Hello,

We clean drinking-water tanks under contract for municipal waterworks. At present two people climb into each drained tank with a lance. We want to send in a tethered tracked robot instead, which washes floor and walls with high-pressure water while the operator stays outside, sees the inside of the dark tank and steers. Our depots would take 200 a year. They also do their own repairs, so seals, jets and other wearing parts must be changeable there with hand tools.

The robot goes down on a hoist through a 600 mm square manhole. Two people carry it to the tank, so it may weigh 30 kg at most, and the lifting point must hold three times its weight. Tank floors are slippery, fall by up to 3 degrees and have sills and pipes up to 50 mm high, which it must cross. Walls are up to 3 m high. It should drive at 15 m/min or more and be able to wash in any direction while standing still.

Our pumps give 15 L/min at 200 bar, and the hose connects to a G 1/4 female thread. Our reels supply 48 V and Ethernet through one tether. The robot may draw 220 W in steady work, with short peaks above that. We recover a stuck robot by the tether's strain wire, with up to 2 kN.

If power or connection fails, it must stop and stay put on the sloping floor without toppling, even if the jet is still on at that moment.

It works about four hours a day in its own spray, so we ask for IP65. Everything that the water touches must suit drinking water.

We can pay up to 12,000 euros for each robot, without reel and pump.

Regards,
Head of Field Equipment

The designer's answer:

**What the jet does to a light robot**

15 L/min at 200 bar leaves at about 200 m/s, so the thrust is 0.25 kg/s × 200 m/s = 50 N. I plan for 25 kg, or 245 N of weight. The thrust can therefore turn the turret, push the robot along and tip it. The other cases are 2 kN on the tether, 800 N on the lifting eye and a 50 mm sill.

A bar with four jets would leave each 3.75 L/min and a quarter of the thrust, too weak for a wall several metres away. I use one 25 degree fan jet and aim it: a turret pans, and the nozzle rocks up and down.

**Tracks that meet a sill on a slope**

A flat track on two 56 mm pulleys has its axles about 35 mm above the floor, so a 50 mm sill would meet it above the axle. I raise the end pulleys to 106 mm and put smaller road pulleys 180 mm apart below. The belt then rises at about 48 degrees in front. Between the legs the side plates clear the floor by 59 mm. The short contact makes it easy to turn on the spot, but it limits how high a sill the robot can tip over.

Each track has a 24 V, 60 W planetary motor with a brake. Its 4.1 N m on a 28 mm radius pulls 146 N, or 293 N for both. Even the whole weight on the front ramp needs only 245 × sin 48° = 182 N. At 112 rpm the robot does 19.7 m/min.

The motors lie end to end in the round nose, each behind a sealed housing that reaches into its hollow pulley. The belt's middle is 13 mm outside the outer bearing, and the bearings are 19 mm apart. A peak pull of 250 N thus loads the outer bearing with 250 × 32/19 = 420 N plus belt tension, and the gearbox is spared.

The belts are bought HTD 8M with 30 bonded rubber pads each. A cam pushes the rear axle back to tension them.

**A hull that is cut and welded**

At 200 a year, castings would need patterns and still be machined on every sealing face. I weld the hull from laser-cut 304: 5 mm sides, a 3 mm shell rolled round the nose and an 8 mm rear wall. This serves the price. The 11 mm deck rim is faced and grooved after welding, because weld distortion would open the seal. A 3 mm O-ring in a 2.3 mm groove is squeezed by 23%, with ten M5 screws outside it.

The strain wire's eye is a 10 mm lug welded to the rear wall. A manhole makes a pull from above likely, and an M10 eye bolt rated at 230 kg bears only about half as much across its thread, 1.1 kN of the 2 kN. The lug's hole lies 14 mm behind the deck's edge, so an 8 mm shackle pulled straight up passes the overhang with 6 mm to spare.

**Panning without dragging a hose**

The nozzle stands 128 mm beside the pan axis, so the jet turns the turret with 50 N × 0.128 m = 6.4 N m. A worm motor of 3.5 N m through 24:72 gears gives about 10 N m at 20 degrees a second, which leaves 3.6 N m for the seals' friction. The worm locks itself, so the axis needs no brake. Two 6008 bearings carry the hollow spindle. The jet's moment of 7.8 N m about their middle puts about 520 N on each. Lifting is worse: 800 N at the eye, 65 mm off the axis, puts up to 3.5 kN on each, which they can bear at standstill.

A hose from hull to nozzle would wind round the turret and cross the jet. Instead the water goes through the deck, under the gear and up the pan axis in a 6 × 1 pipe welded to a 12 mm stem. The turret turns on that stem between two PTFE seals, one above and one below the outlet, so pressure gives no thrust. No screwed pressure joint lies among the electrics.

The turret's leads rise in the spindle's 24 mm bore and take half a turn each way. The controller limits the travel, and a loose stop ring backs it up.

**Rocking the nozzle through 45 degrees**

A motor directly on the tilt shaft would have to reverse at every sweep. A crank turns one way only: 11.5 mm of throw on a 30 mm lever gives 45 degrees. The motor's 3 N m makes 260 N in the link and 7.8 N m at the lever when they stand square. The jet's line passes through the tilt axis, so only seal friction and the nozzle's weight resist. At the motor's 5 N m limit, again with crank and link square, the link pulls 435 N. Its overhang puts 435 × 63.5/25.5 = 1.1 kN on the front bearing, of about 2 kN that it can stand. If something blocks the nozzle within about 33 degrees of dead centre, the load passes those 2 kN. An overload guard, such as a lever clamp that slips first, must still be worked out.

The clamped lever sets where the sweep lies: from 15 degrees down to 30 up for walls, lower for the floor.

Water enters through the hollow tilt shaft. At 200 bar its seal pushes outward with 59 mm² × 20 MPa = 1.2 kN. The bearings' outer rings and a sleeve pass this to a gland. Only the 0.4 kN on the shaft's own 5 mm tail goes through a bearing's balls.

**Turned, milled and bought**

Shafts and most housings and water fittings are turned or milled from 304 bar. The turret's front is milled because it holds lamp threads and window seat in one piece. Pulleys are turned from toothed aluminium bar, which needs no gear cutting. Pan gears are C45, since they run dry inside the hull. The jet insert is bought hardened, as it wears first. Motors, drivers, converter, camera, seals and bearings are also bought, which keeps tooling out of the price.

**Stopping when the tether dies**

With the jet aimed back and 15 degrees down, its thrust tips the robot forward with about 14 N m. I estimate the mass centre at 136 mm high and 78 mm behind the front road axle. On a 3 degree fall the weight then holds 17 N m. The margin of 3 N m allows about 0.09 g of braking, so brakes that snap shut would be a risk. The controller ramps the tracks down over 0.6 s, which is 0.056 g, and then closes the brakes. A 0.3 F buffer supplies this: ½ × 0.3 × (24² − 16²) = 48 J.

**Building and opening it**

The hull is welded and faced, then come drives, pulleys and belts. The electrics go in on one tray. The deck arrives with the whole pan drive; its leads have loops, so that it can be connected while raised. The turret is plugged in, slid onto stem and dowels and held by eight M4 screws in the rim of its foot, outside the box. Its side cover stays off until then, so that the stem is in sight. It comes off without opening the hull. One braided hose arches from the rear inlet to the deck, outside the turret's swing. A second turns with the turret.

For wear, the nozzle tip comes off with a hand-tight collar, and two screws free the tilt cartridge once nozzle and lever are off.

**Check against the brief**

- Manhole, 600 mm: met. The robot is 358 mm wide and about 402 mm long with its water plug. Hung about 24 degrees nose down, it takes up about 370 mm lengthwise, plus the bends of hose and tether.
- Mass, 30 kg: met at 25 kg; the sum of the pieces may come out about 1 kg higher.
- Lifting: 800 N is above three times the weight (736 N), but the eye is pulled across its thread. To be proof-loaded.
- Speed, 15 m/min: met, 19.7.
- Seeing in the dark: a camera and two 1.5 W lamps turn with the turret. The picture in spray is to be tested.
- Washing in any direction: travel met, 180 degrees each way. Turning against the jet is to be tested, since the seals' friction under pressure isn't known. The jet meets the floor only from 276 mm / tan 23° = 0.65 m out with the lever clamped low, and from 276 mm / tan 15° = 1.03 m in the setting for walls, so the robot must move on to wash its own spot. The lever is reset by hand, not during a wash.
- Walls, 3 m: at 30 degrees up the jet reaches the top from 4.7 m away. Its effect over that 5.4 m path is to be tested.
- Sills, 50 mm: missed. The front ramp takes the edge, but the mass centre must pass over that edge before the robot tips onto the sill. It lies 102 mm ahead of the rear road axle and 136 mm high, so this works only up to about (102 − 136 × tan 20°) × sin 20° = 18 mm. On a higher sill the robot rears up, and it needs a ramp there. That comes of a short, tall robot. The rear road axle must stand about 200 mm behind the mass centre, which on a 3 degree rise gives up to (200 − 136 × tan 33°) × sin 30° = 56 mm. The front one must move forward too, or the robot tips onto its nose as it comes down; both cost easy turning, length and mass, so manhole, mass and lifting must then be checked again.
- Safe stop on 3 degrees: to be tested. By calculation it doesn't topple, but the braking leaves only about 1 N m of the margin, and the mass centre is estimated. It must be measured first. To stay put with the jet on, the tracks need a friction coefficient of about 61 N / 232 N = 0.26, which a slippery floor may not give. The pump must therefore run only while the robot answers, so that the thrust ends; the slope alone needs only tan 3° = 0.05. The slide until then is to be measured.
- Water, 200 bar and 15 L/min: to be tested. The welded feed pipe is proved at 300 bar; the tilt seal is rated for 250 bar and the hoses for 275. The 4 mm feed pipe runs at 20 m/s and the tilt shaft's 3.3 mm bore at 29 m/s, so the jet gets less than the pump's full pressure. That keeps the seals small, but the loss is still to be calculated, and the bores must be widened if the jet proves too weak.
- Supply, 48 V: met. 220 W in steady work: to be measured.
- Tether, 2 kN: met by calculation straight back and straight up, not shown sideways. Pulled straight back, the 8 mm wall, held by welds 54 mm apart, sees about 2,000 N / (8 mm)² = 31 MPa. Pulled straight up, the lug's foot sees 2,000 N × 38 mm / 2,667 mm³ = 29 MPa. Sideways is worst: the shackle can't swing that way, so its bow takes the pull about 28 mm behind the hole. That makes 2,000 N × 66 mm / 667 mm³ = 198 MPa in the foot and about 155 MPa in the wall, and 304 yields at about 210, so little is left, and that with an assumed shackle. The lug must become thicker than its 10 mm. Pulls from above and from the side are still to be tested. A wire that leans forward by more than about 13 degrees meets the deck's edge and may chafe there, so that edge needs a rounded guard, which isn't in the model yet.
- IP65, seal life at four hours a day and drinking-water approval: to be tested.
- Depot repair: partly missed. Jets, belts and tilt seals change with hand tools, but pressed-in bearings need a press. The pan head's seals must be folded in and sized with a mandrel, and pulley flanges are rolled on, so a worn pulley is replaced whole. Wheels, drives and tilt shaft all unscrew, so we supply them as spares with bearings already pressed in, and a mandrel for each depot. The pan and crank bearings need such spares too. Whether the buyer takes this in place of repair with hand tools is still to be asked.
- Price: not costed; the pieces must be priced against the 12,000 euros before release. The welded hull, toothed bar and bought drives serve it.

The model that follows already counts on the pump stopping when the robot doesn't answer, but the buyer's pumps must still be fitted for that, and the robot's road axles are still the old ones in the model and must be changed. Both hold up its release, and so do the thicker tether lug, the guard on the deck's edge, the crank's overload guard, the pricing and the buyer's answer on depot repair.

design.py (build123d, millimetres) builds the pieces and their assembly, and ends with product, the parts list, where each made piece names the folder of its shop programs. Its other words: bodies: what moves as one, the first standing still; joins: how the copies of a body hold; joints: a tree, each at 0 in the pose drawn; loops: pins that close a linkage; couples: gears, screws, belts and cables; followers: pushed along until they touch; cables: drawn only; order: each copy with the way it comes from, and how far; show: about six seconds of the product at work; yearly: how many are made in a year; spec: the ratings, loads, sizes and flows of such a product; drives: what moves each axis; tools: tool points with their payload. Part 1 of 4:

FILE: design.py
"""Tethered tracked robot that washes drinking-water tanks. It faces -y; its left is +x."""
import math

from build123d import *


# ---------------------------------------------------------------- standard parts
PITCH = {2: 0.4, 3: 0.5, 4: 0.7, 5: 0.8, 8: 1.25, 10: 1.5}  # metric coarse threads
CLEAR = {3: 3.4, 4: 4.5, 5: 5.5, 8: 9}  # clearance holes
CAP_HEAD = {2: (3.8, 1.5), 3: (5.5, 2.5), 4: (7, 3), 5: (8.5, 4), 8: (13, 6)}  # ISO 4762: head, key
BUTTON_HEAD = {5: (9.5, 2.75, 3), 8: (14, 4.4, 5)}  # ISO 7380: head, height, key
SUNK_HEAD = {3: 6.72, 4: 8.96}  # ISO 10642
LOCK_NUT = {3: (5.5, 2.4, 5.2, 4), 5: (8, 4.7, 7.5, 6.2)}  # ISO 10511: across flats, height of the hexagon, collar, height
WASHER = {5: (5.3, 10, 1), 8: (8.4, 16, 1.6)}  # ISO 7089: bore, outside, thickness
B6000, B6802, B6803, B6901, B6903, B6008 = (10, 26, 8), (15, 24, 5), (17, 26, 5), (12, 24, 6), (17, 30, 7), (40, 68, 15)  # bore, outside, width
DRIVE_SEAL, CRANK_SEAL, TILT_SEAL, PAN_SEAL = (15, 24, 7), (10, 19, 7), (17, 25, 4), (48, 62, 8)  # shaft, bore, width
G14 = (13.157, 1.337)  # G 1/4 pipe thread, ISO 228: diameter, pitch
HOSE_THREAD, NOZZLE_THREAD, UNION_THREAD, LAMP_THREAD, SOCKET_THREAD = (10, 1), (12, 1), (20, 1.5), (24, 1), (16, 1.5)
GASKET_T, GASKET_GAP = 2, 1.6  # EPDM sheet, free and squeezed
CORD, CORD_GROOVE, CORD_DEPTH = 3, 4, 2.3  # the O-rings under deck and turret, and the width and depth of their grooves
RING_GROOVE, RING_SINK = 2, 2.4  # grooves for 1.5 mm O-rings: width, and twice the depth under the sealed face
WELD_GAP = 0.3  # of a laser-cut hole round what is welded into it
POINT, LEAD_IN = 140, 0.4  # drill point; chamfer of milled bores
EDGE_BREAK = 0.3  # chamfer on the cut edges of the hull's plates, which are too large to tumble
SEAT_PRESS = 0.01  # M7 seats of the thin bearings
SEAL_PRESS = 0.3  # the rubber-covered lip seals are this much larger than their H8 bores, ISO 6194

# ---------------------------------------------------------------- tracks
AXLE_Y, AXLE_Z = 150, 106  # upper pulleys
ROAD_Y, ROAD_Z = 90, 27.5  # lower pulleys
BELT_PITCH, BELT_TEETH, BELT_W, BELT_LAND = 8, 105, 40, 0.686  # HTD 8M; the land lies inside the pitch line
BELT_TOOTH = ((2.85, 0), (2.45, 1.3), (0, 3.3))  # half a tooth: along the belt, depth under the land
GROOVE = ((3.1, 0), (2.7, 1.35), (0, 3.55))  # half an HTD 8M groove
LARGE_TEETH, SMALL_TEETH = 22, 16
LARGE_R, SMALL_R = (teeth * BELT_PITCH / (2 * math.pi) for teeth in (LARGE_TEETH, SMALL_TEETH))
PADS, PAD_L, PAD_H, PAD_DRAFT, PAD_START = 30, 17, 5, 15, -2
BELT_BACK = ROAD_Z - SMALL_R - PAD_H
PULLEY_X, PULLEY_W, FLANGE_T = 126, 45, 2
LARGE_FLANGE, SMALL_FLANGE = (60, 46), (45, 31)  # outside, bore
FLANGE_PRESS, ROLLED = 0.08, 0.6  # each flange is pressed on, and the spigot's rim rolled into its chamfer
HUB_RECESS, INNER_RECESS = 1.5, 3  # bearings below the pulley's outer and inner face
CUP_D, CUP_DEPTH, HEX, HEX_PLAY = 42, 26, 11, 0.04  # room for the drive housing, and the driving hexagon, which the screw's head covers
HUB_RING = (19, 1.5, 0.3)  # the groove round the drive pulley's washer: middle, width, depth
SHIM_T, SLIDER_H, SLIDER_FRONT = 4, 48, 26.5  # what lies between side plate and axle collar
LEG_SPACER_D, DISC_T, DISC_FLOOR = 36, 4, 2.5
CAM_D, CAM_THROW, CAM_PIN = 27, 5, 3
CAM_SPIGOT, CAM_BOSS_L = 8, 11  # the cam's screw ends in a closed boss
TENSION = 6  # the rear axle's travel each way

# ---------------------------------------------------------------- hull
HULL_X, SIDE_T, SHELL_T, NOSE_R = 121, 5, 3, 33
INSIDE_X = HULL_X - SIDE_T
HULL_TOP, HULL_BOTTOM = AXLE_Z + NOSE_R, AXLE_Z - NOSE_R
FLOOR_Z = HULL_BOTTOM + SHELL_T
DECK_FRONT, DECK_REAR, DECK_T = -146, 156, 3
RIM_TOP, RIM_FRONT = HULL_TOP + 2, DECK_FRONT + 4  # the deck overhangs the rim, which stands proud of the hull to be faced after welding
DECK_Z = RIM_TOP + DECK_T
TAIL_Y, FLOOR_END = 172, 136  # the sides carry the rear axles; the floor ends behind the rear wall
SKIRT_Z, SKIRT_FRONT, SKIRT_REAR, LEG_FRONT, LEG_R = 59, -44, 62, -136, 20
RIM_T, RIM_TAP, HATCH_X, HATCH_FRONT, HATCH_REAR, HATCH_R = 11, 7.2, 97, -119, 118, 6
HATCH_Y, DECK_RING_OUT = (HATCH_FRONT + HATCH_REAR) / 2, 3.5  # the deck lies on the rim metal to metal, and its O-ring runs this far outside the hatch, inside the screws
WALL_Y, WALL_T = 132, 8  # the rear wall's outer face
WALL_H = RIM_TOP - RIM_T - FLOOR_Z
SOCKET_AT, EYE_AT, TEST_AT = (-60, 112), (0, 103), (45, 103)  # tether socket, the eye for its strain wire, and test plug
EYE_T, EYE_FOOT, EYE_REACH, EYE_R, EYE_HOLE = 10, 40, 38, 14, 10  # the eye's hole lies behind the deck's edge, so that the wire can pull straight up
NOTCH_W = 74  # deck and rim leave 25 mm for fingers round the tether plug's nut
DECK_SCREW_X, DECK_SCREW_Y, DECK_SCREW_PITCH = 107, -129, 92
DECK_SCREWS = [(x, DECK_SCREW_Y + row * DECK_SCREW_PITCH) for row in range(4) for x in (-DECK_SCREW_X, 0, DECK_SCREW_X) if x or row in (0, 3)]
CAM_AT = (AXLE_Y - SLIDER_FRONT - CAM_D / 2, AXLE_Z - CAM_THROW)
INLET_X, INLET_Z, INLET_W, INLET_H, INLET_HOSE = 94, 103, 20, 26, 39  # the inlet elbow on the rear wall, and its hose port from that wall
INLET_MOUTH, INLET_RISE, INLET_FACE = (59, 3), 30, 20  # the water plug points up, so that the tail clears the floor to 43 degrees of pitch
INLET_SCREWS = [(a * 5.5, b * 7.5) for a in (-1, 1) for b in (-1, 1)]

# ---------------------------------------------------------------- track drives
TRACK_MOTOR = dict(d=42, gear=38, can=46, shaft=20, boss=25, pcd=32, screw=4, deep=8)
BRAKE_D, BRAKE_L, MOTOR_SHAFT, BOSS_H = 32, 18, 8, 2.5
MOTOR_X, DRIVE_BORE, DRIVE_FLANGE, DRIVE_PCD = 108, 43, 62, 52
DRIVE_BOSS_D, DRIVE_BOSS_T, DRIVE_TAP = 59, 10, 7.1  # welded into the side plate; the drive's screws end blind in it
DRIVE_L, DRIVE_NOSE, DRIVE_BEARINGS = 38, 40, (6, 25)  # the housing's end, from the motor's face; its nose's diameter; the bearings, from the motor's face
DRIVE_SEAT = HULL_X - MOTOR_X
SHAFT_START, KEY_W, KEY_L, KEY_AT, KEYWAY_TO, KEYWAY_L = 5, 3, 14, 12, 5.4, 15
MOTOR_FLAT = 3  # from the axis to the flat of the pan and crank motors' shafts

# ---------------------------------------------------------------- pan; heights from the top of the deck
PAN_Y, PAN_ANGLE = -14, 23
PAN_BODY, PAN_FLANGE, PAN_FLANGE_T, PAN_DROP, PAN_RING = 84, 110, 9, 39, 104
PAN_PCD, PLATE_PCD, PLATE_T = 94, 76, 3
SPINDLE_BORE, SPINDLE_MOUTH, SPINDLE_FLANGE, SPINDLE_FLANGE_T, SPINDLE_PCD = 24, 11, 66, 5, 57
SPINDLE_LEAD = (3.5, 6.5)  # the 15 degree cone that opens the pan seal's lip, ISO 6194: on the diameter, length
MODULE, GEAR_TEETH, PINION_TEETH, GEAR_W, BACKLASH = 1.5, 72, 24, 8, 0.1
GEAR_Z, GEAR_HUB, GEAR_PCD, GEAR_RECESS, GEAR_PILOT, PINION_HUB = -57, 48, 32, 4.5, 2, (20, 6.5)
GEAR_H = -PAN_DROP - GEAR_Z
GEAR_CENTRES = MODULE * (GEAR_TEETH + PINION_TEETH) / 2
WORM_HOLES = [(x, y) for x in (-35, 13) for y in (-15, 15)]  # M4, in the gearbox's face
WORM_BOSS = (13, 2.5)  # it centres the gearbox in the motor plate
HOME_R, SENSOR_REACH = 47, 8  # Hall sensor over the gear's magnet
# A pin in the gear takes a loose ring along, whose arm meets one of the motor plate's dowels at 183 degrees each way
STOP_PIN, STOP_PIN_R, STOP_PIN_IN, STOP_SPREAD = (5, 12), 31, 6, 25
STOP_RING, STOP_ARM = (GEAR_HUB + 0.5, 56, 6), (41, 8)  # bore, outside, thickness; reach, width
PLATE_DOWEL, PLATE_DOWEL_IN = (5, 16), 7
# The water goes down through the deck, under the gear and up the pan axis, so no hose follows the turret
FEED_D, FEED_BORE, FEED_BEND, FEED_WAY, FEED_REACH, FEED_SOCKET = 6, 4, 15, 125, 145, 4
FORK_T, FORK_W, FORK_TIP, FORK_SLOT, FORK_SEAT = 3, 15, 4, 8.6, 0.2  # a fork in the spindle's flange holds the feed stem at its height
CLIP_R, CLIP_T, CLIP_REACH = 66, 1.2, 11  # two P-clips hang on posts under the motor plate, beside the gear
PIPE_POST, LOOM_POST, LOOM_CLIP_D, LOOM_WAY = 15, 12, 10, 40
FEED_Z = DECK_Z - PAN_DROP - PLATE_T - PIPE_POST - CLIP_T - FEED_D / 2
BASE_GAP, BASE_T, BASE_X, BASE_Y, BASE_CUT, BASE_RECESS = 3.2, 16, 96, 66, 33, (114, 7)
BASE_SCREWS = [(a * x, b * y) for x, y in ((50, 61), (90, 28)) for a in (-1, 1) for b in (-1, 1)]
BASE_DOWELS, BASE_DOWEL, DOWEL_PLAY = [(-36, 54), (36, 54)], (4, 10), 0.02  # they put the turret's pan head on the spindle's axis
FOOT_T, FOOT_EDGE = 3, 0.8
BASE_RING, BASE_RING_Y = (159, 83, 10), 1.5  # the O-ring's track under the foot: length, width, corner; its middle
TURRET_Z = DECK_Z + BASE_GAP + BASE_T + FOOT_T

# ---------------------------------------------------------------- turret; from the pan axis and the top of its foot
TURRET_X, TURRET_H, FACE_Y, BACK_Y = 81, 134.5, -50, 42
FRONT_T, BEVEL_W, BEVEL_D, HOOD_R = 14, 19, 12, 7
BEVEL_R = (BEVEL_W ** 2 + BEVEL_D ** 2) / (2 * BEVEL_D)
SEAM_Y = FACE_Y + FRONT_T
ROOM_X = TURRET_X - SIDE_T
MIDDLE_Y = (SEAM_Y + BACK_Y) / 2
WINDOW, WINDOW_R, WINDOW_Z, WINDOW_WALL, WINDOW_PITCH = 43, 2, 79, 4, 31  # the window's corners keep the cutter's radius
WINDOW_SCREWS = [(a * WINDOW_PITCH, b * WINDOW_PITCH) for a in (-1, 0, 1) for b in (-1, 0, 1) if a or b]
POCKET, LOW_POCKET, LOW_POCKET_Z = (132, 84, 7), (48, 26, 7), 19  # behind the window and between the lamps: width, height, corner
FRAME, FRAME_T, FRAME_POCKET, FRAME_OPENING, GLASS, GLASS_T, MASK_T = 71, 9, 51.5, 44, 51, 3, 3
LENS_HOLE, CAMERA, CAMERA_HOLES, POST_H = 18, 38, 34, 14  # 38 mm board camera with an M12 lens
LAMP_X, LAMP_Z, LAMP_D, LAMP_OUT, LAMP_IN, LAMP_LENS = 43, 18, 29, 7, 12, 23
LAMP_SEAT, LAMP_FLOOR, LAMP_PORT, LED_R = 3, -7, (24.8, 2.5), 5.5
HATCH = (54, 100, 68)  # in the right wall: width, height, height of its middle; its round bottom stays between the screws
COVER_SCREWS = [(MIDDLE_Y + y, z) for y, z in ((-33, 65), (33, 65), (-33, 124), (0, 124), (33, 124), (-17, 12), (17, 12))]
COVER_T, COVER_BOTTOM = 4, 4.5  # the cover comes off over the heads of the base screws
VENT_AT = (-12, 24)  # leak test screw in the left wall
LIFT_AT, LIFT_SPIGOT, LIFT_TAP = (-4, 110), 16, 19.3  # the lifting eye in the back wall; on it the robot hangs 24 degrees nose down and settles on its tracks
HEAD_D, HEAD_W, HEAD_ENDS, HEAD_GALLERY, STEM_D = 24, 20, (3, 31), 18, 12  # the pan swivel
TURRET_SOCKET_AT, TURRET_SOCKET, TURRET_PLUG, SOCKET_EARS = (-52, 29), (26, 12, 14), (24, 9, 12), 17  # on the base

# ---------------------------------------------------------------- crank, link and nozzle
TILT_AT, CRANK_AT = (11, 110), (MIDDLE_Y, 50)
# The lever's clamp sets the 45 degree sweep: from 15 degrees down for walls, higher for the roof, and from 23 degrees down for the floor. There the nozzle pipe
# lies on the tail of the lever's pin and goes no lower, so that nozzle and jet pass over the hose, the deck and the tracks at every pan
THROW, LINK, LEVER, CRANK_ANGLE, NOZZLE_ANGLE, LEVER_PIN_L = 11.5, 53.5, 30, 60, 20, 30
CRANK_X, CRANK_T, CRANK_W, CRANK_ENDS = 87, 7, 18, (-15, 21)
LEVER_X, LEVER_T, LEVER_HUB, LEVER_END, LEVER_LUG = 94, 8, 26, 14, (20, 14)
SLIT, ARM_PLAY, CRANK_CLAMP, LEVER_CLAMP = 1.5, 0.02, -9.5, -15.5
LINK_X, BALL_W, BALL_D, MALE_L, FEMALE_L = 107, 8, 11.11, 33, 27
NOZZLE_X, ELBOW_W, ELBOW_H, ELBOW_ENDS, RING_T = 128, 20, 18, (-8.5, 20), 1.5
PIPE_D, PIPE_END, COLLAR_D, COLLAR_ENDS, TIP_D, TIP_END, ORIFICE = 17, 62, 30, (46, 69), 15, 80, 1.4
SPANNER, FLATS_L, SHAFT_FLATS, PIPE_FLATS = 15, 9, 106, 36  # across the flats of tilt shaft and nozzle pipe, their length, and where they start
BLOCK_D, BLOCK_L, BLOCK_TONGUE, BLOCK_SCREW = 42, 67, 26, 16.5  # the swivel block, welded into left wall and hood
BLOCK_BACK = BACK_Y - SHELL_T - TILT_AT[0]
GLAND_D, GLAND_T, GLAND_PROUD = 37, 5, 0.2
TILT_BEARING, THRUST_BEARING, BLOCK_FLOOR, CUP, TAIL_D, TAIL_END, GALLERY, WEEP = 10, 25, 45, (10, 4.5), 5, 50.5, 53.5, 42  # depths from the wall's outer face
WEEP_D, PORT_OPENING = 4, 20
CRANK_MOTOR = dict(d=36, gear=39.5, can=57, shaft=20, boss=22, pcd=28, screw=3, deep=7)
CRANK_BODY, CRANK_L, CRANK_SPIGOT, CRANK_PCD, CRANK_CLOCK = 50, 42, 25, 38, 65
COUPLING_BEARING, CRANK_BEARING, COUPLING_START, COUPLING_SCREW, SENSOR_SEAT = 6, 31, 3.5, 16.5, 17.5  # from the motor's face
ADAPTER_T, ADAPTER_PILOT, ADAPTER_PCD = 3.5, (37, 2), 43  # between crank motor and housing

# ---------------------------------------------------------------- electrics on the tray
TRAY_T, TRAY_ENDS, STANDOFF_L = 2, (HATCH_FRONT + 1, 112), 8
TRAY_Z = FLOOR_Z + TRAY_T
TRAY_STUDS = [(-48, -66), (48, -66), (-52, 100), (88, 43)]
TRAY_OPENING = (116, 106)  # room for feed pipe and loom under the pan gear
BOARD_AT, BOARD_L, BOARD_W, BOARD_T = (27, 79), 130, 58, 1.6
BOARD_HOLES = [(a * (BOARD_L / 2 - 4.5), b * (BOARD_W / 2 - 4.5)) for a in (-1, 0, 1) for b in (-1, 1)]
BOARD_PLUGS = {"supply": (58, 0), "left driver": (48, -23), "right driver": (31.5, -23), "left brake": (18.5, -23), "right brake": (9, -23), "pan home": (-35, -23),
               "pan motor": (-46, 23), "turret": (17, 22.5), "network": (44, 23), "buffer": (-58, 0)}
SWITCH_AT, SWITCH_L, SWITCH_W = (0, -96), 44, 40
SWITCH_HOLES = [(a * (SWITCH_L / 2 - 3.5), b * (SWITCH_W / 2 - 3.5)) for a in (-1, 1) for b in (-1, 1)]
CONVERTER_AT, CONVERTER = (77, -18), (100, 36, 22)
BUFFER_AT, BUFFER = (-81, 39), (64, 30, 18)
DRIVER_AT, DRIVER = (60, -96), (66, 40, 18)
EAR, EAR_T = 5, 2  # screw holes from the ends of the modules' base plates
STANDOFFS = [(at[0] + x, at[1] + y) for at, holes in ((BOARD_AT, BOARD_HOLES), (SWITCH_AT, SWITCH_HOLES)) for x, y in holes]
MODULE_STUDS = [(x, y + a * (size[0] / 2 - EAR)) for (x, y), size in ((CONVERTER_AT, CONVERTER), (BUFFER_AT, BUFFER)) for a in (-1, 1)]
MODULE_STUDS += [(side * DRIVER_AT[0] + a * (DRIVER[0] / 2 - EAR), DRIVER_AT[1]) for side in (1, -1) for a in (-1, 1)]

UP, DOWN = (Align.CENTER, Align.CENTER, Align.MIN), (Align.CENTER, Align.CENTER, Align.MAX)


# ================================================================ sketches and holes that many pieces share
def polar(r, angle, centre=(0, 0)):
    return centre[0] + r * math.cos(math.radians(angle)), centre[1] + r * math.sin(math.radians(angle))


def circle_of(d, count, start=0, centre=(0, 0)):
    return [polar(d / 2, start + 360 * k / count, centre) for k in range(count)]


def bearing_to(a, b):
    return math.degrees(math.atan2(b[1] - a[1], b[0] - a[0]))


def tangent(point, centre, r, hand):
    """Where a line from the point touches the circle."""
    return polar(r, bearing_to(centre, point) + hand * math.degrees(math.acos(r / math.dist(point, centre))), centre)


def corners(profile):
    """A turned profile, (diameter, z) or (diameter, z, chamfer) at each corner, as (radius, z) points."""
    plain, points = [(c[0] / 2, c[1]) for c in profile], []
    for k, corner in enumerate(profile):
        if len(corner) == 2:
            points.append(plain[k])
        else:
            points += [polar(corner[2], bearing_to(plain[k], plain[(k + step) % len(plain)]), plain[k]) for step in (-1, 1)]
    return points


def half_section(profile):
    with BuildSketch(Plane.XZ) as sketch:
        with BuildLine():
            Polyline(*corners(profile), close=True)
        make_face()
    return sketch.sketch


def point_of(d):
    return d / 2 / math.tan(math.radians(POINT / 2))


def core(d, pitch=None):
    """The tap drill."""
    return round(d - (pitch or PITCH[d]) + 0.001, 1)


def drilled(d, depth):
    """A blind hole, from z = 0 down."""
    with BuildPart() as hole:
        revolve(half_section([(0, 0), (d, 0), (d, -depth), (0, -depth - point_of(d))]), axis=Axis.Z)
    return hole.part


def tap_room(d, depth, pitch=None):
    """How deep the drill goes under a thread."""
    return depth + 1.6 * (pitch or PITCH[d])


def tapped(d, depth, pitch=None):
    """A blind tapped hole, from z = 0 down."""
    small, deep = core(d, pitch), tap_room(d, depth, pitch)
    with BuildPart() as hole:
        revolve(half_section([(0, 0), (d, 0), (d, -depth), (small, -depth), (small, -deep), (0, -deep - point_of(small))]), axis=Axis.Z)
    return hole.part


def facing(origin, normal):
    return Location(Plane(origin=origin, z_dir=normal))


def ring(bore, outside, thickness):
    with BuildPart() as piece:
        with BuildSketch():
            Circle(outside / 2)
            Circle(bore / 2, mode=Mode.SUBTRACT)
        extrude(amount=thickness)
    return piece.part


def flats(start, across_flats=SPANNER, length=FLATS_L):
    """What is milled off a round along z, to leave two spanner flats."""
    with BuildPart() as waste:
        with Locations((0, 0, start)):
            Box(2 * across_flats, 2 * across_flats, length, align=UP)
            Box(across_flats, 2 * across_flats, length, align=UP, mode=Mode.SUBTRACT)
    return waste.part


def ring_groove(d, floor, middle, way=1):
    """The four corners of an O-ring's groove in a profile that rises, or falls, along the diameter d."""
    start, end = middle - way * RING_GROOVE / 2, middle + way * RING_GROOVE / 2
    return [(d, start), (floor, start), (floor, end), (d, end)]


def beside(track, offset):
    """Length, width and corner of a line this far outside the track."""
    length, width, corner = track
    return length + 2 * offset, width + 2 * offset, corner + offset


def cord_groove(track):
    """For an O-ring that is laid along the track, from z = 0 down."""
    with BuildPart() as groove:
        with BuildSketch():
            RectangleRounded(*beside(track, CORD_GROOVE / 2))
            RectangleRounded(*beside(track, -CORD_GROOVE / 2), mode=Mode.SUBTRACT)
        extrude(amount=-CORD_DEPTH)
    return groove.part


def rims(plate):
    """The outline of a flat plate on both its faces."""
    faces = plate.faces().filter_by(Plane.XY).sort_by(Axis.Z)
    return faces[0].outer_wire().edges() + faces[-1].outer_wire().edges()


TAP = {3: 6, 4: 6.1, 8: 16.5}  # usual depth of blind threads


# ================================================================ hull
def make_hull_shell():
    with BuildPart() as shell:
        with BuildSketch(Plane.YZ):
            for r, mode in ((NOSE_R, Mode.ADD), (NOSE_R - SHELL_T, Mode.SUBTRACT)):
                with Locations((-AXLE_Y, NOSE_R)):
                    Circle(r, mode=mode)
                    Rectangle(AXLE_Y + FLOOR_END, 2 * r, align=(Align.MIN, Align.CENTER), mode=mode)
            with Locations((RIM_FRONT, NOSE_R)):  # open on top behind the nose
                Rectangle(FLOOR_END - RIM_FRONT, NOSE_R, align=(Align.MIN, Align.MIN), mode=Mode.SUBTRACT)
        extrude(amount=INSIDE_X, both=True)
        chamfer(shell.edges().filter_by(Axis.X).group_by(Axis.Y)[-1], EDGE_BREAK)  # the floor's end; its other edges lie in welds
    return shell.part


DRIVE_SCREWS = circle_of(DRIVE_PCD, 4, 45)
AXLE_HOLE, RIM_SEAT = B6901[0] + 0.2, RIM_TOP - RIM_T - AXLE_Z


def make_side_plate():
    front, rear = (-ROAD_Y, ROAD_Z), (ROAD_Y, ROAD_Z)
    heel, chin = (TAIL_Y, AXLE_Z - SLIDER_H / 2), (LEG_FRONT, HULL_BOTTOM)
    skirt = (SKIRT_FRONT, SKIRT_Z), (SKIRT_REAR, SKIRT_Z)
    with BuildPart() as plate:
        with BuildSketch() as outline:
            with BuildLine():
                Polyline((-AXLE_Y, HULL_BOTTOM), chin, tangent(chin, front, LEG_R, 1))
                ThreePointArc(tangent(chin, front, LEG_R, 1), polar(LEG_R, -90, front), tangent(skirt[0], front, LEG_R, -1))
                Polyline(tangent(skirt[0], front, LEG_R, -1), *skirt, tangent(skirt[1], rear, LEG_R, 1))
                ThreePointArc(tangent(skirt[1], rear, LEG_R, 1), polar(LEG_R, -90, rear), tangent(heel, rear, LEG_R, -1))
                Polyline(tangent(heel, rear, LEG_R, -1), heel, (TAIL_Y, HULL_TOP - TAIL_Y + DECK_REAR), (DECK_REAR, HULL_TOP), (-AXLE_Y, HULL_TOP))
                ThreePointArc((-AXLE_Y, HULL_TOP), (-AXLE_Y - NOSE_R, AXLE_Z), (-AXLE_Y, HULL_BOTTOM))
            make_face()
            fillet([v for v in outline.vertices() if abs(v.Y - SKIRT_Z) < 0.01 or abs(v.X - TAIL_Y) < 0.01], 4)
            with Locations((AXLE_Y, AXLE_Z)):  # the rear axle slides here to tension the belt
                SlotCenterToCenter(2 * TENSION, AXLE_HOLE, mode=Mode.SUBTRACT)
        extrude(amount=SIDE_T)
        chamfer(rims(plate), EDGE_BREAK)
        with Locations((-AXLE_Y, AXLE_Z)):
            Hole((DRIVE_BOSS_D + WELD_GAP) / 2)
        with Locations(front, rear):
            Hole(AXLE_HOLE / 2)
        with Locations(CAM_AT):
            Hole(CAM_SPIGOT / 2 + 0.1)
    return plate.part


def make_drive_boss():
    with BuildPart() as boss:
        add(ring(DRIVE_BORE, DRIVE_BOSS_D, DRIVE_BOSS_T))
        chamfer(boss.edges().filter_by(GeomType.CIRCLE).group_by(Axis.Z)[-1].sort_by(SortBy.LENGTH)[0], LEAD_IN)
        with Locations(*[(x, y, DRIVE_BOSS_T) for x, y in DRIVE_SCREWS]):
            add(tapped(4, DRIVE_TAP), mode=Mode.SUBTRACT)
        with Locations((0, RIM_SEAT)):  # the deck rim rests on this step
            Box(DRIVE_BOSS_D, RIM_T, DRIVE_BOSS_T - SIDE_T, align=(Align.CENTER, Align.MIN, Align.MIN), mode=Mode.SUBTRACT)
    return boss.part


CAM_BOSS = [(0, -CAM_BOSS_L), (12, -CAM_BOSS_L, 0.5), (12, -SIDE_T), (CAM_SPIGOT, -SIDE_T), (CAM_SPIGOT, 0, 0.3), (0, 0)]
CAM_TAP = 7.5


def make_cam_boss():
    with BuildPart() as boss:
        revolve(half_section(CAM_BOSS), axis=Axis.Z)
        add(tapped(5, CAM_TAP), mode=Mode.SUBTRACT)
    return boss.part


WALL_PORTS = [((x, height - FLOOR_Z), size) for (x, height), size in ((SOCKET_AT, SOCKET_THREAD), (TEST_AT, HOSE_THREAD))]
INLET_HOLES = [(INLET_X + x, INLET_Z - FLOOR_Z + y) for x, y in INLET_SCREWS]


def make_rear_wall():
    with BuildPart() as wall:
        with BuildSketch():
            Rectangle(2 * INSIDE_X, WALL_H, align=(Align.CENTER, Align.MIN))
        extrude(amount=WALL_T)
        for at, (d, _) in WALL_PORTS:
            with Locations(at):
                Hole(d / 2)
        with Locations(*INLET_HOLES):
            Hole(CLEAR[5] / 2)
    return wall.part


def make_tether_eye():
    """A lug for the strain wire's shackle. The rear wall is at x = 0, and y is up."""
    foot, hole = [(0, side * EYE_FOOT / 2) for side in (-1, 1)], (EYE_REACH, 0)
    with BuildPart() as eye:
        with BuildSketch():
            Polygon(foot[0], tangent(foot[0], hole, EYE_R, 1), tangent(foot[1], hole, EYE_R, -1), foot[1], align=None)
            with Locations(hole):
                Circle(EYE_R)
        extrude(amount=EYE_T / 2, both=True)
        with Locations(hole):
            Hole(EYE_HOLE / 2)
    return eye.part


def deck_outline(half_width, front, corner):
    with BuildSketch() as sketch:
        with Locations((0, (front + DECK_REAR) / 2)):
            Rectangle(2 * half_width, DECK_REAR - front)
        if corner:
            fillet(sketch.vertices(), corner)
        with Locations((SOCKET_AT[0], DECK_REAR)):
            RectangleRounded(NOTCH_W, 2 * (DECK_REAR - WALL_Y), 6, mode=Mode.SUBTRACT)
    return sketch.sketch


DECK_HATCH = (2 * HATCH_X, HATCH_REAR - HATCH_FRONT, HATCH_R)
DECK_RING = beside(DECK_HATCH, DECK_RING_OUT)


def make_deck_rim():
    """Its top is faced, grooved and tapped after welding."""
    with BuildPart() as rim:
        extrude(deck_outline(INSIDE_X, RIM_FRONT, 0), amount=RIM_T)
        chamfer(rims(rim), EDGE_BREAK)
        with BuildSketch():
            with Locations((0, HATCH_Y)):
                RectangleRounded(*DECK_HATCH)
        extrude(amount=RIM_T, mode=Mode.SUBTRACT)
        with Locations((0, HATCH_Y, RIM_T)):
            add(cord_groove(DECK_RING), mode=Mode.SUBTRACT)
        with Locations(*[(x, y, RIM_T) for x, y in DECK_SCREWS]):
            add(tapped(5, RIM_TAP), mode=Mode.SUBTRACT)
    return rim.part


PAN_SCREWS, DECK_PORT_AT = circle_of(PAN_PCD, 6), polar(FEED_REACH, FEED_WAY)


def make_deck():
    with BuildPart() as deck:
        extrude(deck_outline(HULL_X, DECK_FRONT, 4), amount=DECK_T)
        chamfer(rims(deck), EDGE_BREAK)
        with Locations(*DECK_SCREWS):
            Hole(CLEAR[5] / 2)
        with Locations((0, PAN_Y)):
            Hole(PAN_BODY / 2 + 0.15)
            with Locations(*PAN_SCREWS):
                Hole(CLEAR[4] / 2)
            with Locations(DECK_PORT_AT):
                Hole(SOCKET_THREAD[0] / 2 + 0.15)
    return deck.part


STANDOFF_D = 4.2


def make_tray():
    with BuildPart() as tray:
        with BuildSketch():
            with Locations((0, sum(TRAY_ENDS) / 2)):
                RectangleRounded(2 * (HATCH_X - 1), TRAY_ENDS[1] - TRAY_ENDS[0], 5)
            with Locations((0, PAN_Y + 8)):
                RectangleRounded(*TRAY_OPENING, 6, mode=Mode.SUBTRACT)
        extrude(amount=TRAY_T)
        for spots, d in ((TRAY_STUDS, 6), (STANDOFFS, STANDOFF_D), (MODULE_STUDS, 3)):
            with Locations(*spots):
                Hole(d / 2)
    return tray.part


def make_controller_board():
    with BuildPart() as board:
        with BuildSketch():
            Rectangle(BOARD_L, BOARD_W)
        extrude(amount=BOARD_T)
        with Locations(*BOARD_HOLES):
            Hole(3.2 / 2)
    return board.part


PORT_TAP, INLET_TAP, INLET_SCREW_TAP, WATERWAY = 9, 12.5, 8.5, 5
INLET_RUN = (INLET_MOUTH[0] - INLET_HOSE) / math.cos(math.radians(INLET_RISE))
INLET_CROSSING = polar(-INLET_RUN, INLET_RISE, INLET_MOUTH)


def inlet_outline():
    """From the side: the rear wall is at x = 0, and y is up."""
    chin, rise = polar(INLET_FACE / 2, INLET_RISE - 90, INLET_MOUTH), math.tan(math.radians(INLET_RISE))
    heel, brow = chin[0] - (chin[1] + INLET_H / 2) / rise, chin[0] - (INLET_H / 2 - chin[1]) * rise
    with BuildSketch() as sketch:
        Polygon((0, -INLET_H / 2), (heel, -INLET_H / 2), chin, (brow, INLET_H / 2), (0, INLET_H / 2), align=None)
    return sketch.sketch


def make_inlet_elbow():
    with BuildPart() as elbow:
        extrude(inlet_outline(), amount=INLET_W / 2, both=True)
        with Locations(facing((INLET_HOSE, INLET_H / 2, 0), (0, 1, 0))):  # M10 x 1 hose port
            add(tapped(HOSE_THREAD[0], PORT_TAP, HOSE_THREAD[1]), mode=Mode.SUBTRACT)
            add(drilled(WATERWAY, INLET_H / 2 - INLET_CROSSING[1]), mode=Mode.SUBTRACT)
        with Locations(facing((*INLET_MOUTH, 0), (*polar(1, INLET_RISE), 0))):  # G 1/4 water inlet
            add(tapped(G14[0], INLET_TAP, G14[1]), mode=Mode.SUBTRACT)
            add(drilled(WATERWAY - 1, INLET_RUN), mode=Mode.SUBTRACT)
        with Locations(*[facing((0, y, x), (-1, 0, 0)) for x, y in INLET_SCREWS]):
            add(tapped(5, INLET_SCREW_TAP), mode=Mode.SUBTRACT)
    return elbow.part


# ================================================================ tracks
WHEELS = [((-AXLE_Y, AXLE_Z), LARGE_R), ((AXLE_Y, AXLE_Z), LARGE_R), ((ROAD_Y, ROAD_Z), SMALL_R), ((-ROAD_Y, ROAD_Z), SMALL_R)]


def belt_runs():
    """For each pulley, in the belt's direction: where along the belt it is left, the outward direction there, the free run and the wrap on the next pulley."""
    normals = [bearing_to(a, b) + math.degrees(math.acos((r - q) / math.dist(a, b))) for (a, r), (b, q) in zip(WHEELS, WHEELS[1:] + WHEELS[:1])]
    runs, s = [], 0
    for k, (a, r) in enumerate(WHEELS):
        b, q = WHEELS[(k + 1) % 4]
        free = math.sqrt(math.dist(a, b) ** 2 - (r - q) ** 2)
        wrap = math.radians((normals[k] - normals[(k + 1) % 4]) % 360) * q
        runs.append((s, normals[k], free, wrap))
        s += free + wrap
    return runs, s


RUNS, BELT_L = belt_runs()
TOOTH_STEP = BELT_L / BELT_TEETH


def on_belt(s, h):
    """The point s along the pitch line from the top of the front pulley, and h outside it."""
    s %= BELT_L
    k = max(i for i in range(4) if RUNS[i][0] <= s)
    start, normal, free, _ = RUNS[k]
    if s - start <= free:
        return polar(s - start, normal - 90, polar(WHEELS[k][1] + h, normal, WHEELS[k][0]))
    centre, r = WHEELS[(k + 1) % 4]
    return polar(r + h, normal - math.degrees((s - start - free) / r), centre)


def wheel_phase(k):
    """The direction of one groove of pulley k."""
    return RUNS[k][1] + math.degrees(RUNS[k][0] % TOOTH_STEP / WHEELS[k][1])


# Each pad sits on a flat of the belt's back
PAD_SEATS = [[on_belt(PAD_START + k * BELT_L / PADS + u * PAD_L / 2, BELT_BACK) for u in (-1, 1)] for k in range(PADS)]


def toothed(count, form, point):
    """A closed run of round teeth; point(k, u, depth) places tooth k."""
    edges = []
    for k in range(count):
        a, b, c, d, e = [point(k, u, depth) for u, depth in [(-u, depth) for u, depth in form] + list(form[1::-1])]
        edges += [Edge.make_line(a, b), Edge.make_three_point_arc(b, c, d), Edge.make_line(d, e), Edge.make_line(e, point(k + 1, -form[0][0], 0))]
    return Wire(edges)


def belt_section():
    back = []
    for k, (a, b) in enumerate(PAD_SEATS):
        middle, c = on_belt(PAD_START + (k + 0.5) * BELT_L / PADS, BELT_BACK), PAD_SEATS[(k + 1) % PADS][0]
        straight = math.dist(b, middle) + math.dist(middle, c) - math.dist(b, c) < 0.002
        back += [Edge.make_line(a, b), Edge.make_line(b, c) if straight else Edge.make_three_point_arc(b, middle, c)]
    return Face(Wire(back), [toothed(BELT_TEETH, BELT_TOOTH, lambda k, u, depth: on_belt(k * TOOTH_STEP + u, -BELT_LAND - depth))])


def make_track_belt():
    with BuildPart() as belt:
        extrude(belt_section(), amount=BELT_W, dir=(0, 0, 1))
    return belt.part


def make_track_pad():
    with BuildPart() as pad:
        with BuildSketch():
            RectangleRounded(PAD_L, BELT_W, 2)
        extrude(amount=PAD_H, taper=PAD_DRAFT)
        fillet(pad.edges().group_by(Axis.Z)[-1], 0.5)
    return pad.part


def pulley_section(teeth):
    r = teeth * BELT_PITCH / (2 * math.pi)
    return Face(toothed(teeth, GROOVE, lambda k, u, depth: polar(r - BELT_LAND - depth, math.degrees((k * BELT_PITCH + u) / r))))


def pulley_profile(teeth, flange, inside, rolled):
    """The toothed bar with a spigot for each flange, and the bores. Rolling a groove into each face spreads the spigot's rim."""
    over, spigot = teeth * BELT_PITCH / math.pi, flange[1] + FLANGE_PRESS
    rim = [(spigot - 2.6, 0), (spigot - 1.6, 0.4), (spigot - 0.6, 0), (flange[1] + 2 * ROLLED, 0), (spigot, ROLLED - FLANGE_PRESS / 2)] if rolled else [(spigot, 0, 0.3)]
    half = [*rim, (spigot, FLANGE_T), (over, FLANGE_T)]
    return [*half, *[(d, PULLEY_W - height, *rest) for d, height, *rest in half[::-1]], *inside]


def pulley_body(teeth, flange, inside, rolled):
    with BuildPart() as pulley:
        extrude(pulley_section(teeth), amount=PULLEY_W, dir=(0, 0, 1))
        revolve(half_section(pulley_profile(teeth, flange, inside, rolled)), axis=Axis.Z, mode=Mode.INTERSECT)
    return pulley.part


IDLER_SEATS = INNER_RECESS, PULLEY_W - HUB_RECESS - B6901[2]
IDLER_SEAT, SHOULDER_D = B6901[1] - SEAT_PRESS, 21
IDLER_BORE = [(IDLER_SEAT, PULLEY_W, 0.5), (IDLER_SEAT, IDLER_SEATS[1]), (SHOULDER_D, IDLER_SEATS[1]), (SHOULDER_D, INNER_RECESS + B6901[2]), (IDLER_SEAT, INNER_RECESS + B6901[2]), (IDLER_SEAT, 0, 0.5)]
DRIVE_PULLEY = (LARGE_TEETH, LARGE_FLANGE, [(B6901[1], PULLEY_W, 0.5), (B6901[1], PULLEY_W - HUB_RECESS), (HEX, PULLEY_W - HUB_RECESS), (HEX, CUP_DEPTH), (CUP_D, CUP_DEPTH), (CUP_D, 0, 0.3)])
REAR_PULLEY, ROAD_PULLEY = (LARGE_TEETH, LARGE_FLANGE, IDLER_BORE), (SMALL_TEETH, SMALL_FLANGE, IDLER_BORE)


def make_drive_pulley(rolled=True):
    with BuildPart() as pulley:
        add(pulley_body(*DRIVE_PULLEY, rolled))
        with BuildSketch():
            RegularPolygon((HEX + HEX_PLAY) / 2, 6, major_radius=False)
        extrude(amount=PULLEY_W, mode=Mode.SUBTRACT)
        middle, width, depth = HUB_RING
        with Locations((0, 0, PULLEY_W - HUB_RECESS - depth)):
            add(ring(middle - width, middle + width, depth), mode=Mode.SUBTRACT)
    return pulley.part


def make_rear_pulley(rolled=True):
    return pulley_body(*REAR_PULLEY, rolled)


def make_road_pulley(rolled=True):
    return pulley_body(*ROAD_PULLEY, rolled)


def flange_profile(outside, bore):
    """Flat towards the belt; the outer side falls away to the rim."""
    return [(bore, 0), (outside, 0), (outside, FLANGE_T - 0.9), (outside - 5, FLANGE_T), (bore, FLANGE_T, ROLLED)]


def turned(profile):
    with BuildPart() as piece:
        revolve(half_section(profile), axis=Axis.Z)
    return piece.part


def make_large_flange():
    return turned(flange_profile(*LARGE_FLANGE))


def make_small_flange():
    return turned(flange_profile(*SMALL_FLANGE))


COLLAR_X = HULL_X + SHIM_T
AXLE_START, AXLE_SHOULDER = 0.5 - SHIM_T - SIDE_T, PULLEY_X + INNER_RECESS - COLLAR_X
AXLE_END = PULLEY_X + PULLEY_W - HUB_RECESS - 0.3 - COLLAR_X
IDLER_AXLE = [(0, AXLE_START), (B6901[0], AXLE_START, 0.5), (B6901[0], 0), (20, 0), (20, AXLE_SHOULDER - 1, 0.3), (15, AXLE_SHOULDER - 1), (15, AXLE_SHOULDER),
              (B6901[0], AXLE_SHOULDER), (B6901[0], AXLE_END, 0.5), (0, AXLE_END)]


def make_idler_axle():
    with BuildPart() as axle:
        revolve(half_section(IDLER_AXLE), axis=Axis.Z)
        with Locations((0, 0, AXLE_END), facing((0, 0, AXLE_START), (0, 0, -1))):
            add(tapped(8, TAP[8]), mode=Mode.SUBTRACT)
    return axle.part


SPACER_L = IDLER_SEATS[1] - INNER_RECESS - B6901[2]
BEARING_SPACER = [(AXLE_HOLE, 0), (15, 0, 0.2), (15, SPACER_L, 0.2), (AXLE_HOLE, SPACER_L)]
LEG_DISC = [(CLEAR[8], 0), (SMALL_FLANGE[0], 0, 0.3), (SMALL_FLANGE[0], DISC_T - 0.6, 0.5), (33, DISC_T - 0.6), (33, DISC_T), (17, DISC_T, 0.3), (17, DISC_FLOOR), (CLEAR[8], DISC_FLOOR)]


def make_bearing_spacer():
    return turned(BEARING_SPACER)


def make_leg_disc():
    return turned(LEG_DISC)


def make_leg_spacer():
    return ring(AXLE_HOLE, LEG_SPACER_D, SHIM_T)


def make_tension_slider():
    with BuildPart() as slider:
        with BuildSketch():
            with Locations(((TAIL_Y - AXLE_Y - SLIDER_FRONT) / 2 - 1, 0)):
                RectangleRounded(TAIL_Y - AXLE_Y + SLIDER_FRONT - 2, SLIDER_H, 8)
        extrude(amount=SHIM_T)
        Hole(AXLE_HOLE / 2)
    return slider.part


def make_tension_cam():
    with BuildPart() as cam:
        with BuildSketch():
            with Locations((0, CAM_THROW)):
                Circle(CAM_D / 2)
        extrude(amount=SHIM_T)
        Hole(CLEAR[5] / 2)
        with Locations((0, 2 * CAM_THROW)):  # for a pin spanner
            Hole(CAM_PIN / 2)
    return cam.part


SNAP_T, SNAP_SLOT, SNAP_DEEP = 1, 1.1, 0.8  # bore snap rings; the groove is this much wider than the bore
DRIVE_LIP, DRIVE_FIT = DRIVE_BEARINGS[1] + B6802[2], B6802[1] - SEAT_PRESS
DRIVE_RING_Z = DRIVE_SEAT - SIDE_T / 2
DRIVE_HOUSING = [(TRACK_MOTOR["boss"] + 0.1, 0), (DRIVE_BORE - 0.1, 0, 0.8), (DRIVE_BORE - 0.1, DRIVE_RING_Z - 1), (DRIVE_BORE - 2.4, DRIVE_RING_Z - 1), (DRIVE_BORE - 2.4, DRIVE_RING_Z + 1),
                 (DRIVE_BORE - 0.1, DRIVE_RING_Z + 1), (DRIVE_BORE - 0.1, DRIVE_SEAT), (DRIVE_FLANGE, DRIVE_SEAT), (DRIVE_FLANGE, DRIVE_SEAT + SHIM_T, 0.3), (DRIVE_NOSE, DRIVE_SEAT + SHIM_T),
                 (DRIVE_NOSE, DRIVE_L, 0.3), (B6802[1], DRIVE_L, 0.3), (B6802[1], DRIVE_L - DRIVE_SEAL[2]), (SHOULDER_D, DRIVE_L - DRIVE_SEAL[2]), (SHOULDER_D, DRIVE_LIP), (DRIVE_FIT, DRIVE_LIP),
                 (DRIVE_FIT, DRIVE_BEARINGS[0]), (B6802[1] + SNAP_DEEP, DRIVE_BEARINGS[0]), (B6802[1] + SNAP_DEEP, DRIVE_BEARINGS[0] - SNAP_SLOT), (DRIVE_FIT, DRIVE_BEARINGS[0] - SNAP_SLOT),
                 (DRIVE_FIT, BOSS_H + 0.3, 0.3), (TRACK_MOTOR["boss"] + 0.1, BOSS_H + 0.3)]


def make_drive_housing():
    with BuildPart() as housing:
        revolve(half_section(DRIVE_HOUSING), axis=Axis.Z)
        with Locations(*circle_of(TRACK_MOTOR["pcd"], 4, 45)):
            Hole(CLEAR[4] / 2)
        with Locations(*[(x, y, DRIVE_SEAT + SHIM_T) for x, y in DRIVE_SCREWS]):
            CounterSinkHole(CLEAR[4] / 2, SUNK_HEAD[4] / 2, counter_sink_angle=90)
    return housing.part


# The pulley's screw, at 12 N m (7.5 kN), clamps the hub on a steel collar, and the collar on the cone that leads the seal in. Hub and collar bear on 260 mm2,
# and their friction carries the motor's peak; the hexagon starts inside the collar and ends short of the washer
PULLEY_SEAT, PULLEY_COLLAR_D, CONE_END_D, CONE_START, CONE_ANGLE = PULLEY_X + CUP_DEPTH - MOTOR_X, 23, 13, DRIVE_L + 1.5, 25
HEX_START, SHAFT_END = PULLEY_SEAT - 1, PULLEY_X + PULLEY_W - HUB_RECESS - MOTOR_X - 1
SHAFT_BORE = 19


def on_cone(d):
    return d, CONE_START + (B6802[0] - d) / 2 / math.tan(math.radians(CONE_ANGLE))


# The lands under all lip seals are plunge ground, and have a lead-in for the lip.
DRIVE_SHAFT = [(0, SHAFT_START), (B6802[0], SHAFT_START, 0.5), (B6802[0], DRIVE_BEARINGS[0] + B6802[2]), (17.5, DRIVE_BEARINGS[0] + B6802[2]), (17.5, DRIVE_BEARINGS[1]),
               (B6802[0], DRIVE_BEARINGS[1]), on_cone(B6802[0]), on_cone(CONE_END_D), (CONE_END_D, SHAFT_END, 0.5), (0, SHAFT_END)]
PULLEY_COLLAR = [on_cone(B6802[0]), (PULLEY_COLLAR_D, CONE_START, 0.3), (PULLEY_COLLAR_D, PULLEY_SEAT, 0.3), (CONE_END_D + 0.1, PULLEY_SEAT), on_cone(CONE_END_D + 0.1)]


def make_pulley_collar():
    return turned(PULLEY_COLLAR)


def make_drive_shaft():
    with BuildPart() as shaft:
        revolve(half_section(DRIVE_SHAFT), axis=Axis.Z)
        with BuildSketch(Plane.XY.offset(HEX_START)):
            Circle(B6802[0])
            RegularPolygon(HEX / 2, 6, major_radius=False, mode=Mode.SUBTRACT)
        extrude(amount=SHAFT_END, mode=Mode.SUBTRACT)
        with Locations((0, 0, SHAFT_END)):
            add(tapped(8, TAP[8]), mode=Mode.SUBTRACT)
        with Locations(facing((0, 0, SHAFT_START), (0, 0, -1))):
            add(drilled(MOTOR_SHAFT, SHAFT_BORE), mode=Mode.SUBTRACT)
        with Locations((0, 0, SHAFT_START)):
            Box(KEYWAY_TO, KEY_W, KEYWAY_L, align=(Align.MIN, Align.CENTER, Align.MIN), mode=Mode.SUBTRACT)
    return shaft.part


# ================================================================ pan
PAN_SHOULDER = 2 * B6008[2] - PAN_DROP
PLATE_SCREWS, PLATE_DOWELS = circle_of(PLATE_PCD, 4, 45), [polar(PLATE_PCD / 2, side * STOP_SPREAD - 90) for side in (1, -1)]

PAN_HOUSING = [(B6008[1], -PAN_DROP, 0.5), (PAN_BODY, -PAN_DROP, 0.8), (PAN_BODY, 0), (PAN_RING, 0), (PAN_RING, 1.6), (PAN_FLANGE, 1.6), (PAN_FLANGE, PAN_FLANGE_T, 0.5),
               (PAN_SEAL[1], PAN_FLANGE_T, 0.6), (PAN_SEAL[1], PAN_FLANGE_T - PAN_SEAL[2]), (59, PAN_FLANGE_T - PAN_SEAL[2]), (59, PAN_SHOULDER), (B6008[1], PAN_SHOULDER)]
LONG_TAP = 9.5


def make_pan_housing():
    with BuildPart() as housing:
        revolve(half_section(PAN_HOUSING), axis=Axis.Z)
        with Locations(*[facing((x, y, z), (0, 0, -1)) for spots, z in ((PAN_SCREWS, 0), (PLATE_SCREWS, -PAN_DROP)) for x, y in spots]):
            add(tapped(4, TAP[4]), mode=Mode.SUBTRACT)
        with Locations(*[facing((x, y, -PAN_DROP), (0, 0, -1)) for x, y in PLATE_DOWELS]):
            add(drilled(PLATE_DOWEL[0], PLATE_DOWEL_IN), mode=Mode.SUBTRACT)
    return housing.part


BASE_TOP, BASE_BORE = BASE_GAP + BASE_T, PAN_SEAL[0] + 0.05
SPINDLE_END = 0.3 - PAN_DROP - GEAR_PILOT
SPINDLE_RING_Z = BASE_TOP - 4
SPINDLE_SCREWS, GEAR_SCREWS, GEAR_DOWEL = circle_of(SPINDLE_PCD, 6), circle_of(GEAR_PCD, 4, 45), polar(GEAR_PCD / 2, 0)
DOWEL_D, DOWEL_L, DOWEL_IN = 4, 12, 7
GEAR_SLOT = (DOWEL_D + 1, DOWEL_D + 0.04)  # the spindle's end centres the gear, and its dowel only clocks it, in a radial slot: length, width
SPINDLE_LAND, SPINDLE_TOP = PAN_SHOULDER + SPINDLE_LEAD[1], BASE_TOP + SPINDLE_FLANGE_T
PAN_SPINDLE = [(SPINDLE_BORE, SPINDLE_END, 0.5), (B6008[0], SPINDLE_END, 0.5), (B6008[0], PAN_SHOULDER), (PAN_SEAL[0] - SPINDLE_LEAD[0], PAN_SHOULDER), (PAN_SEAL[0], SPINDLE_LAND),
               *ring_groove(PAN_SEAL[0], PAN_SEAL[0] - 2.3, SPINDLE_RING_Z), (PAN_SEAL[0], BASE_TOP), (SPINDLE_FLANGE, BASE_TOP), (SPINDLE_FLANGE, SPINDLE_TOP, 0.5), (SPINDLE_BORE, SPINDLE_TOP, SPINDLE_MOUTH)]


def make_pan_spindle():
    with BuildPart() as spindle:
        revolve(half_section(PAN_SPINDLE), axis=Axis.Z)
        with Locations(*SPINDLE_SCREWS):
            Hole(CLEAR[4] / 2)
        with Locations((0, 0, SPINDLE_TOP)):  # the fork's seat, under the first screw
            Box(SPINDLE_FLANGE, FORK_W + FORK_SEAT, FORK_T, align=(Align.MIN, Align.CENTER, Align.MAX), mode=Mode.SUBTRACT)
        with Locations(*[facing((x, y, SPINDLE_END), (0, 0, -1)) for x, y in GEAR_SCREWS]):
            add(tapped(4, LONG_TAP), mode=Mode.SUBTRACT)
        with Locations(facing((*GEAR_DOWEL, SPINDLE_END), (0, 0, -1))):
            add(drilled(DOWEL_D, DOWEL_IN), mode=Mode.SUBTRACT)
    return spindle.part


def gear_section(teeth):
    """Involute teeth of 20 degrees, one of them on +x."""
    pitch = MODULE * teeth / 2
    base, root, tip = pitch * math.cos(math.radians(20)), pitch - 1.25 * MODULE, pitch + MODULE
    involute = lambda r: math.tan(math.acos(base / r)) - math.acos(base / r)
    half = lambda r: math.degrees((math.pi * MODULE / 2 - BACKLASH) / (2 * pitch) + involute(pitch) - involute(max(r, base)))
    low, edges = root + 0.35 * MODULE, []
    foot = half(low) + math.degrees(0.22 * MODULE / root)
    for k in range(teeth):
        at = 360 * k / teeth
        for hand in (-1, 1):
            edges.append(Edge.make_line(polar(root, at + hand * foot), polar(low, at + hand * half(low))))
            edges.append(Edge.make_three_point_arc(*[polar(r, at + hand * half(r)) for r in (low, pitch, tip)]))
        edges.append(Edge.make_line(polar(tip, at - half(tip)), polar(tip, at + half(tip))))
        edges.append(Edge.make_line(polar(root, at + foot), polar(root, at + 360 / teeth - foot)))
    return Face(Wire(edges))


GEAR_D, PINION_D = MODULE * (GEAR_TEETH + 2), MODULE * (PINION_TEETH + 2)
PAN_GEAR = [(42, 0, 0.5), (GEAR_D, 0), (GEAR_D, GEAR_W), (GEAR_HUB, GEAR_W), (GEAR_HUB, GEAR_H, 0.3), (B6008[0] + 0.04, GEAR_H, 0.3), (B6008[0] + 0.04, GEAR_H - GEAR_PILOT),
            (SPINDLE_BORE, GEAR_H - GEAR_PILOT), (SPINDLE_BORE, GEAR_RECESS, 0.5), (42, GEAR_RECESS)]
PINION_H = GEAR_W + PINION_HUB[1]
PINION_SCREW = GEAR_W + PINION_HUB[1] / 2
PAN_PINION = [(0, 0), (PINION_D, 0), (PINION_D, GEAR_W), (PINION_HUB[0], GEAR_W), (PINION_HUB[0], PINION_H, 0.3), (0, PINION_H)]
D_HOLE = (MOTOR_SHAFT / 2 + ARM_PLAY, MOTOR_FLAT + ARM_PLAY)  # radius and flat of the pinion's broached hole
MAGNET = (4, 2)
GEAR_MAGNET, GEAR_PIN = polar(HOME_R, 90), polar(STOP_PIN_R, 90)


def make_pan_gear():
    with BuildPart() as gear:
        revolve(half_section(PAN_GEAR), axis=Axis.Z)
        extrude(gear_section(GEAR_TEETH), amount=GEAR_H, dir=(0, 0, 1), mode=Mode.INTERSECT)
        with Locations(*GEAR_SCREWS):
            Hole(CLEAR[4] / 2)
        with BuildSketch(Plane.XY.offset(GEAR_H - GEAR_PILOT)):
            with Locations(GEAR_DOWEL):
                SlotOverall(*GEAR_SLOT)
        extrude(amount=-DOWEL_IN, mode=Mode.SUBTRACT)
        with Locations((*GEAR_MAGNET, GEAR_W)):
            Hole(MAGNET[0] / 2 + 0.05, MAGNET[1])
        with Locations((*GEAR_PIN, GEAR_W)):
            add(drilled(STOP_PIN[0], STOP_PIN_IN), mode=Mode.SUBTRACT)
    return gear.part


def make_stop_ring():
    bore, outside, thickness = STOP_RING
    with BuildPart() as stop:
        with BuildSketch():
            Circle(outside / 2)
            RectangleRounded(*STOP_ARM, 1, align=(Align.MIN, Align.CENTER))
            Circle(bore / 2, mode=Mode.SUBTRACT)
        extrude(amount=thickness)
    return stop.part


def make_pan_pinion():
    with BuildPart() as pinion:
        revolve(half_section(PAN_PINION), axis=Axis.Z)
        extrude(gear_section(PINION_TEETH), amount=PINION_H, dir=(0, 0, 1), mode=Mode.INTERSECT)
        with BuildSketch():
            Circle(D_HOLE[0])
            with Locations((D_HOLE[1], 0)):
                Rectangle(MOTOR_SHAFT, MOTOR_SHAFT, align=(Align.MIN, Align.CENTER), mode=Mode.SUBTRACT)
        extrude(amount=PINION_H, mode=Mode.SUBTRACT)
        with Locations(facing((0, 0, PINION_SCREW), (1, 0, 0))):
            Cylinder(4 / 2, PINION_HUB[0] / 2, align=UP, mode=Mode.SUBTRACT)
    return pinion.part


WORM_SCREWS = [(-GEAR_CENTRES + y, -x) for x, y in WORM_HOLES]
CLIP_POSTS = [polar(CLIP_REACH, way + 90, polar(CLIP_R, way)) for way in (FEED_WAY, LOOM_WAY)]
PLATE_PLAY = 0.02  # reamed on dowels and gearbox boss, which set the gears' centres


def make_pan_motor_plate():
    with BuildPart() as plate:
        with BuildSketch():
            with Locations((-GEAR_CENTRES - 21, -PAN_BODY / 2 - 1)):
                RectangleRounded(GEAR_CENTRES + PAN_BODY / 2 + 29, PAN_BODY / 2 + HOME_R + 11, 6, align=(Align.MIN, Align.MIN))
        extrude(amount=PLATE_T)
        Hole(61 / 2)  # its edge holds the lower bearing's outer ring
        for spots, d in (([(-GEAR_CENTRES, 0)], WORM_BOSS[0] + PLATE_PLAY), (PLATE_DOWELS, PLATE_DOWEL[0] + PLATE_PLAY), (PLATE_SCREWS + WORM_SCREWS, CLEAR[4]), ([GEAR_MAGNET], 5), (CLIP_POSTS, 4)):
            with Locations(*spots):
                Hole(d / 2)
    return plate.part


# Stem, pipe and deck port are welded into one and proved at 300 bar, so that no pressure joint lies among the electrics
STEM_LAND, STEM_ENDS, STEM_COVE, STEM_CROSS, SOCKET_BORE = STEM_D - 0.04, (-7, 29.5), (4, 0.7), 3.5, FEED_D + 0.1
STEM_FOOT, STEM_COLLAR, STEM_NECK, STEM_LEAD = 9, -3.5, 8, (1.4, 2)  # the lead-in for the seals: on the diameter, length
FORK_Z, FORK_PLAY = SPINDLE_FLANGE_T - FORK_T - FOOT_T, 0.1
NECK_ENDS = FORK_Z - FORK_PLAY, FORK_Z + FORK_T + FORK_PLAY
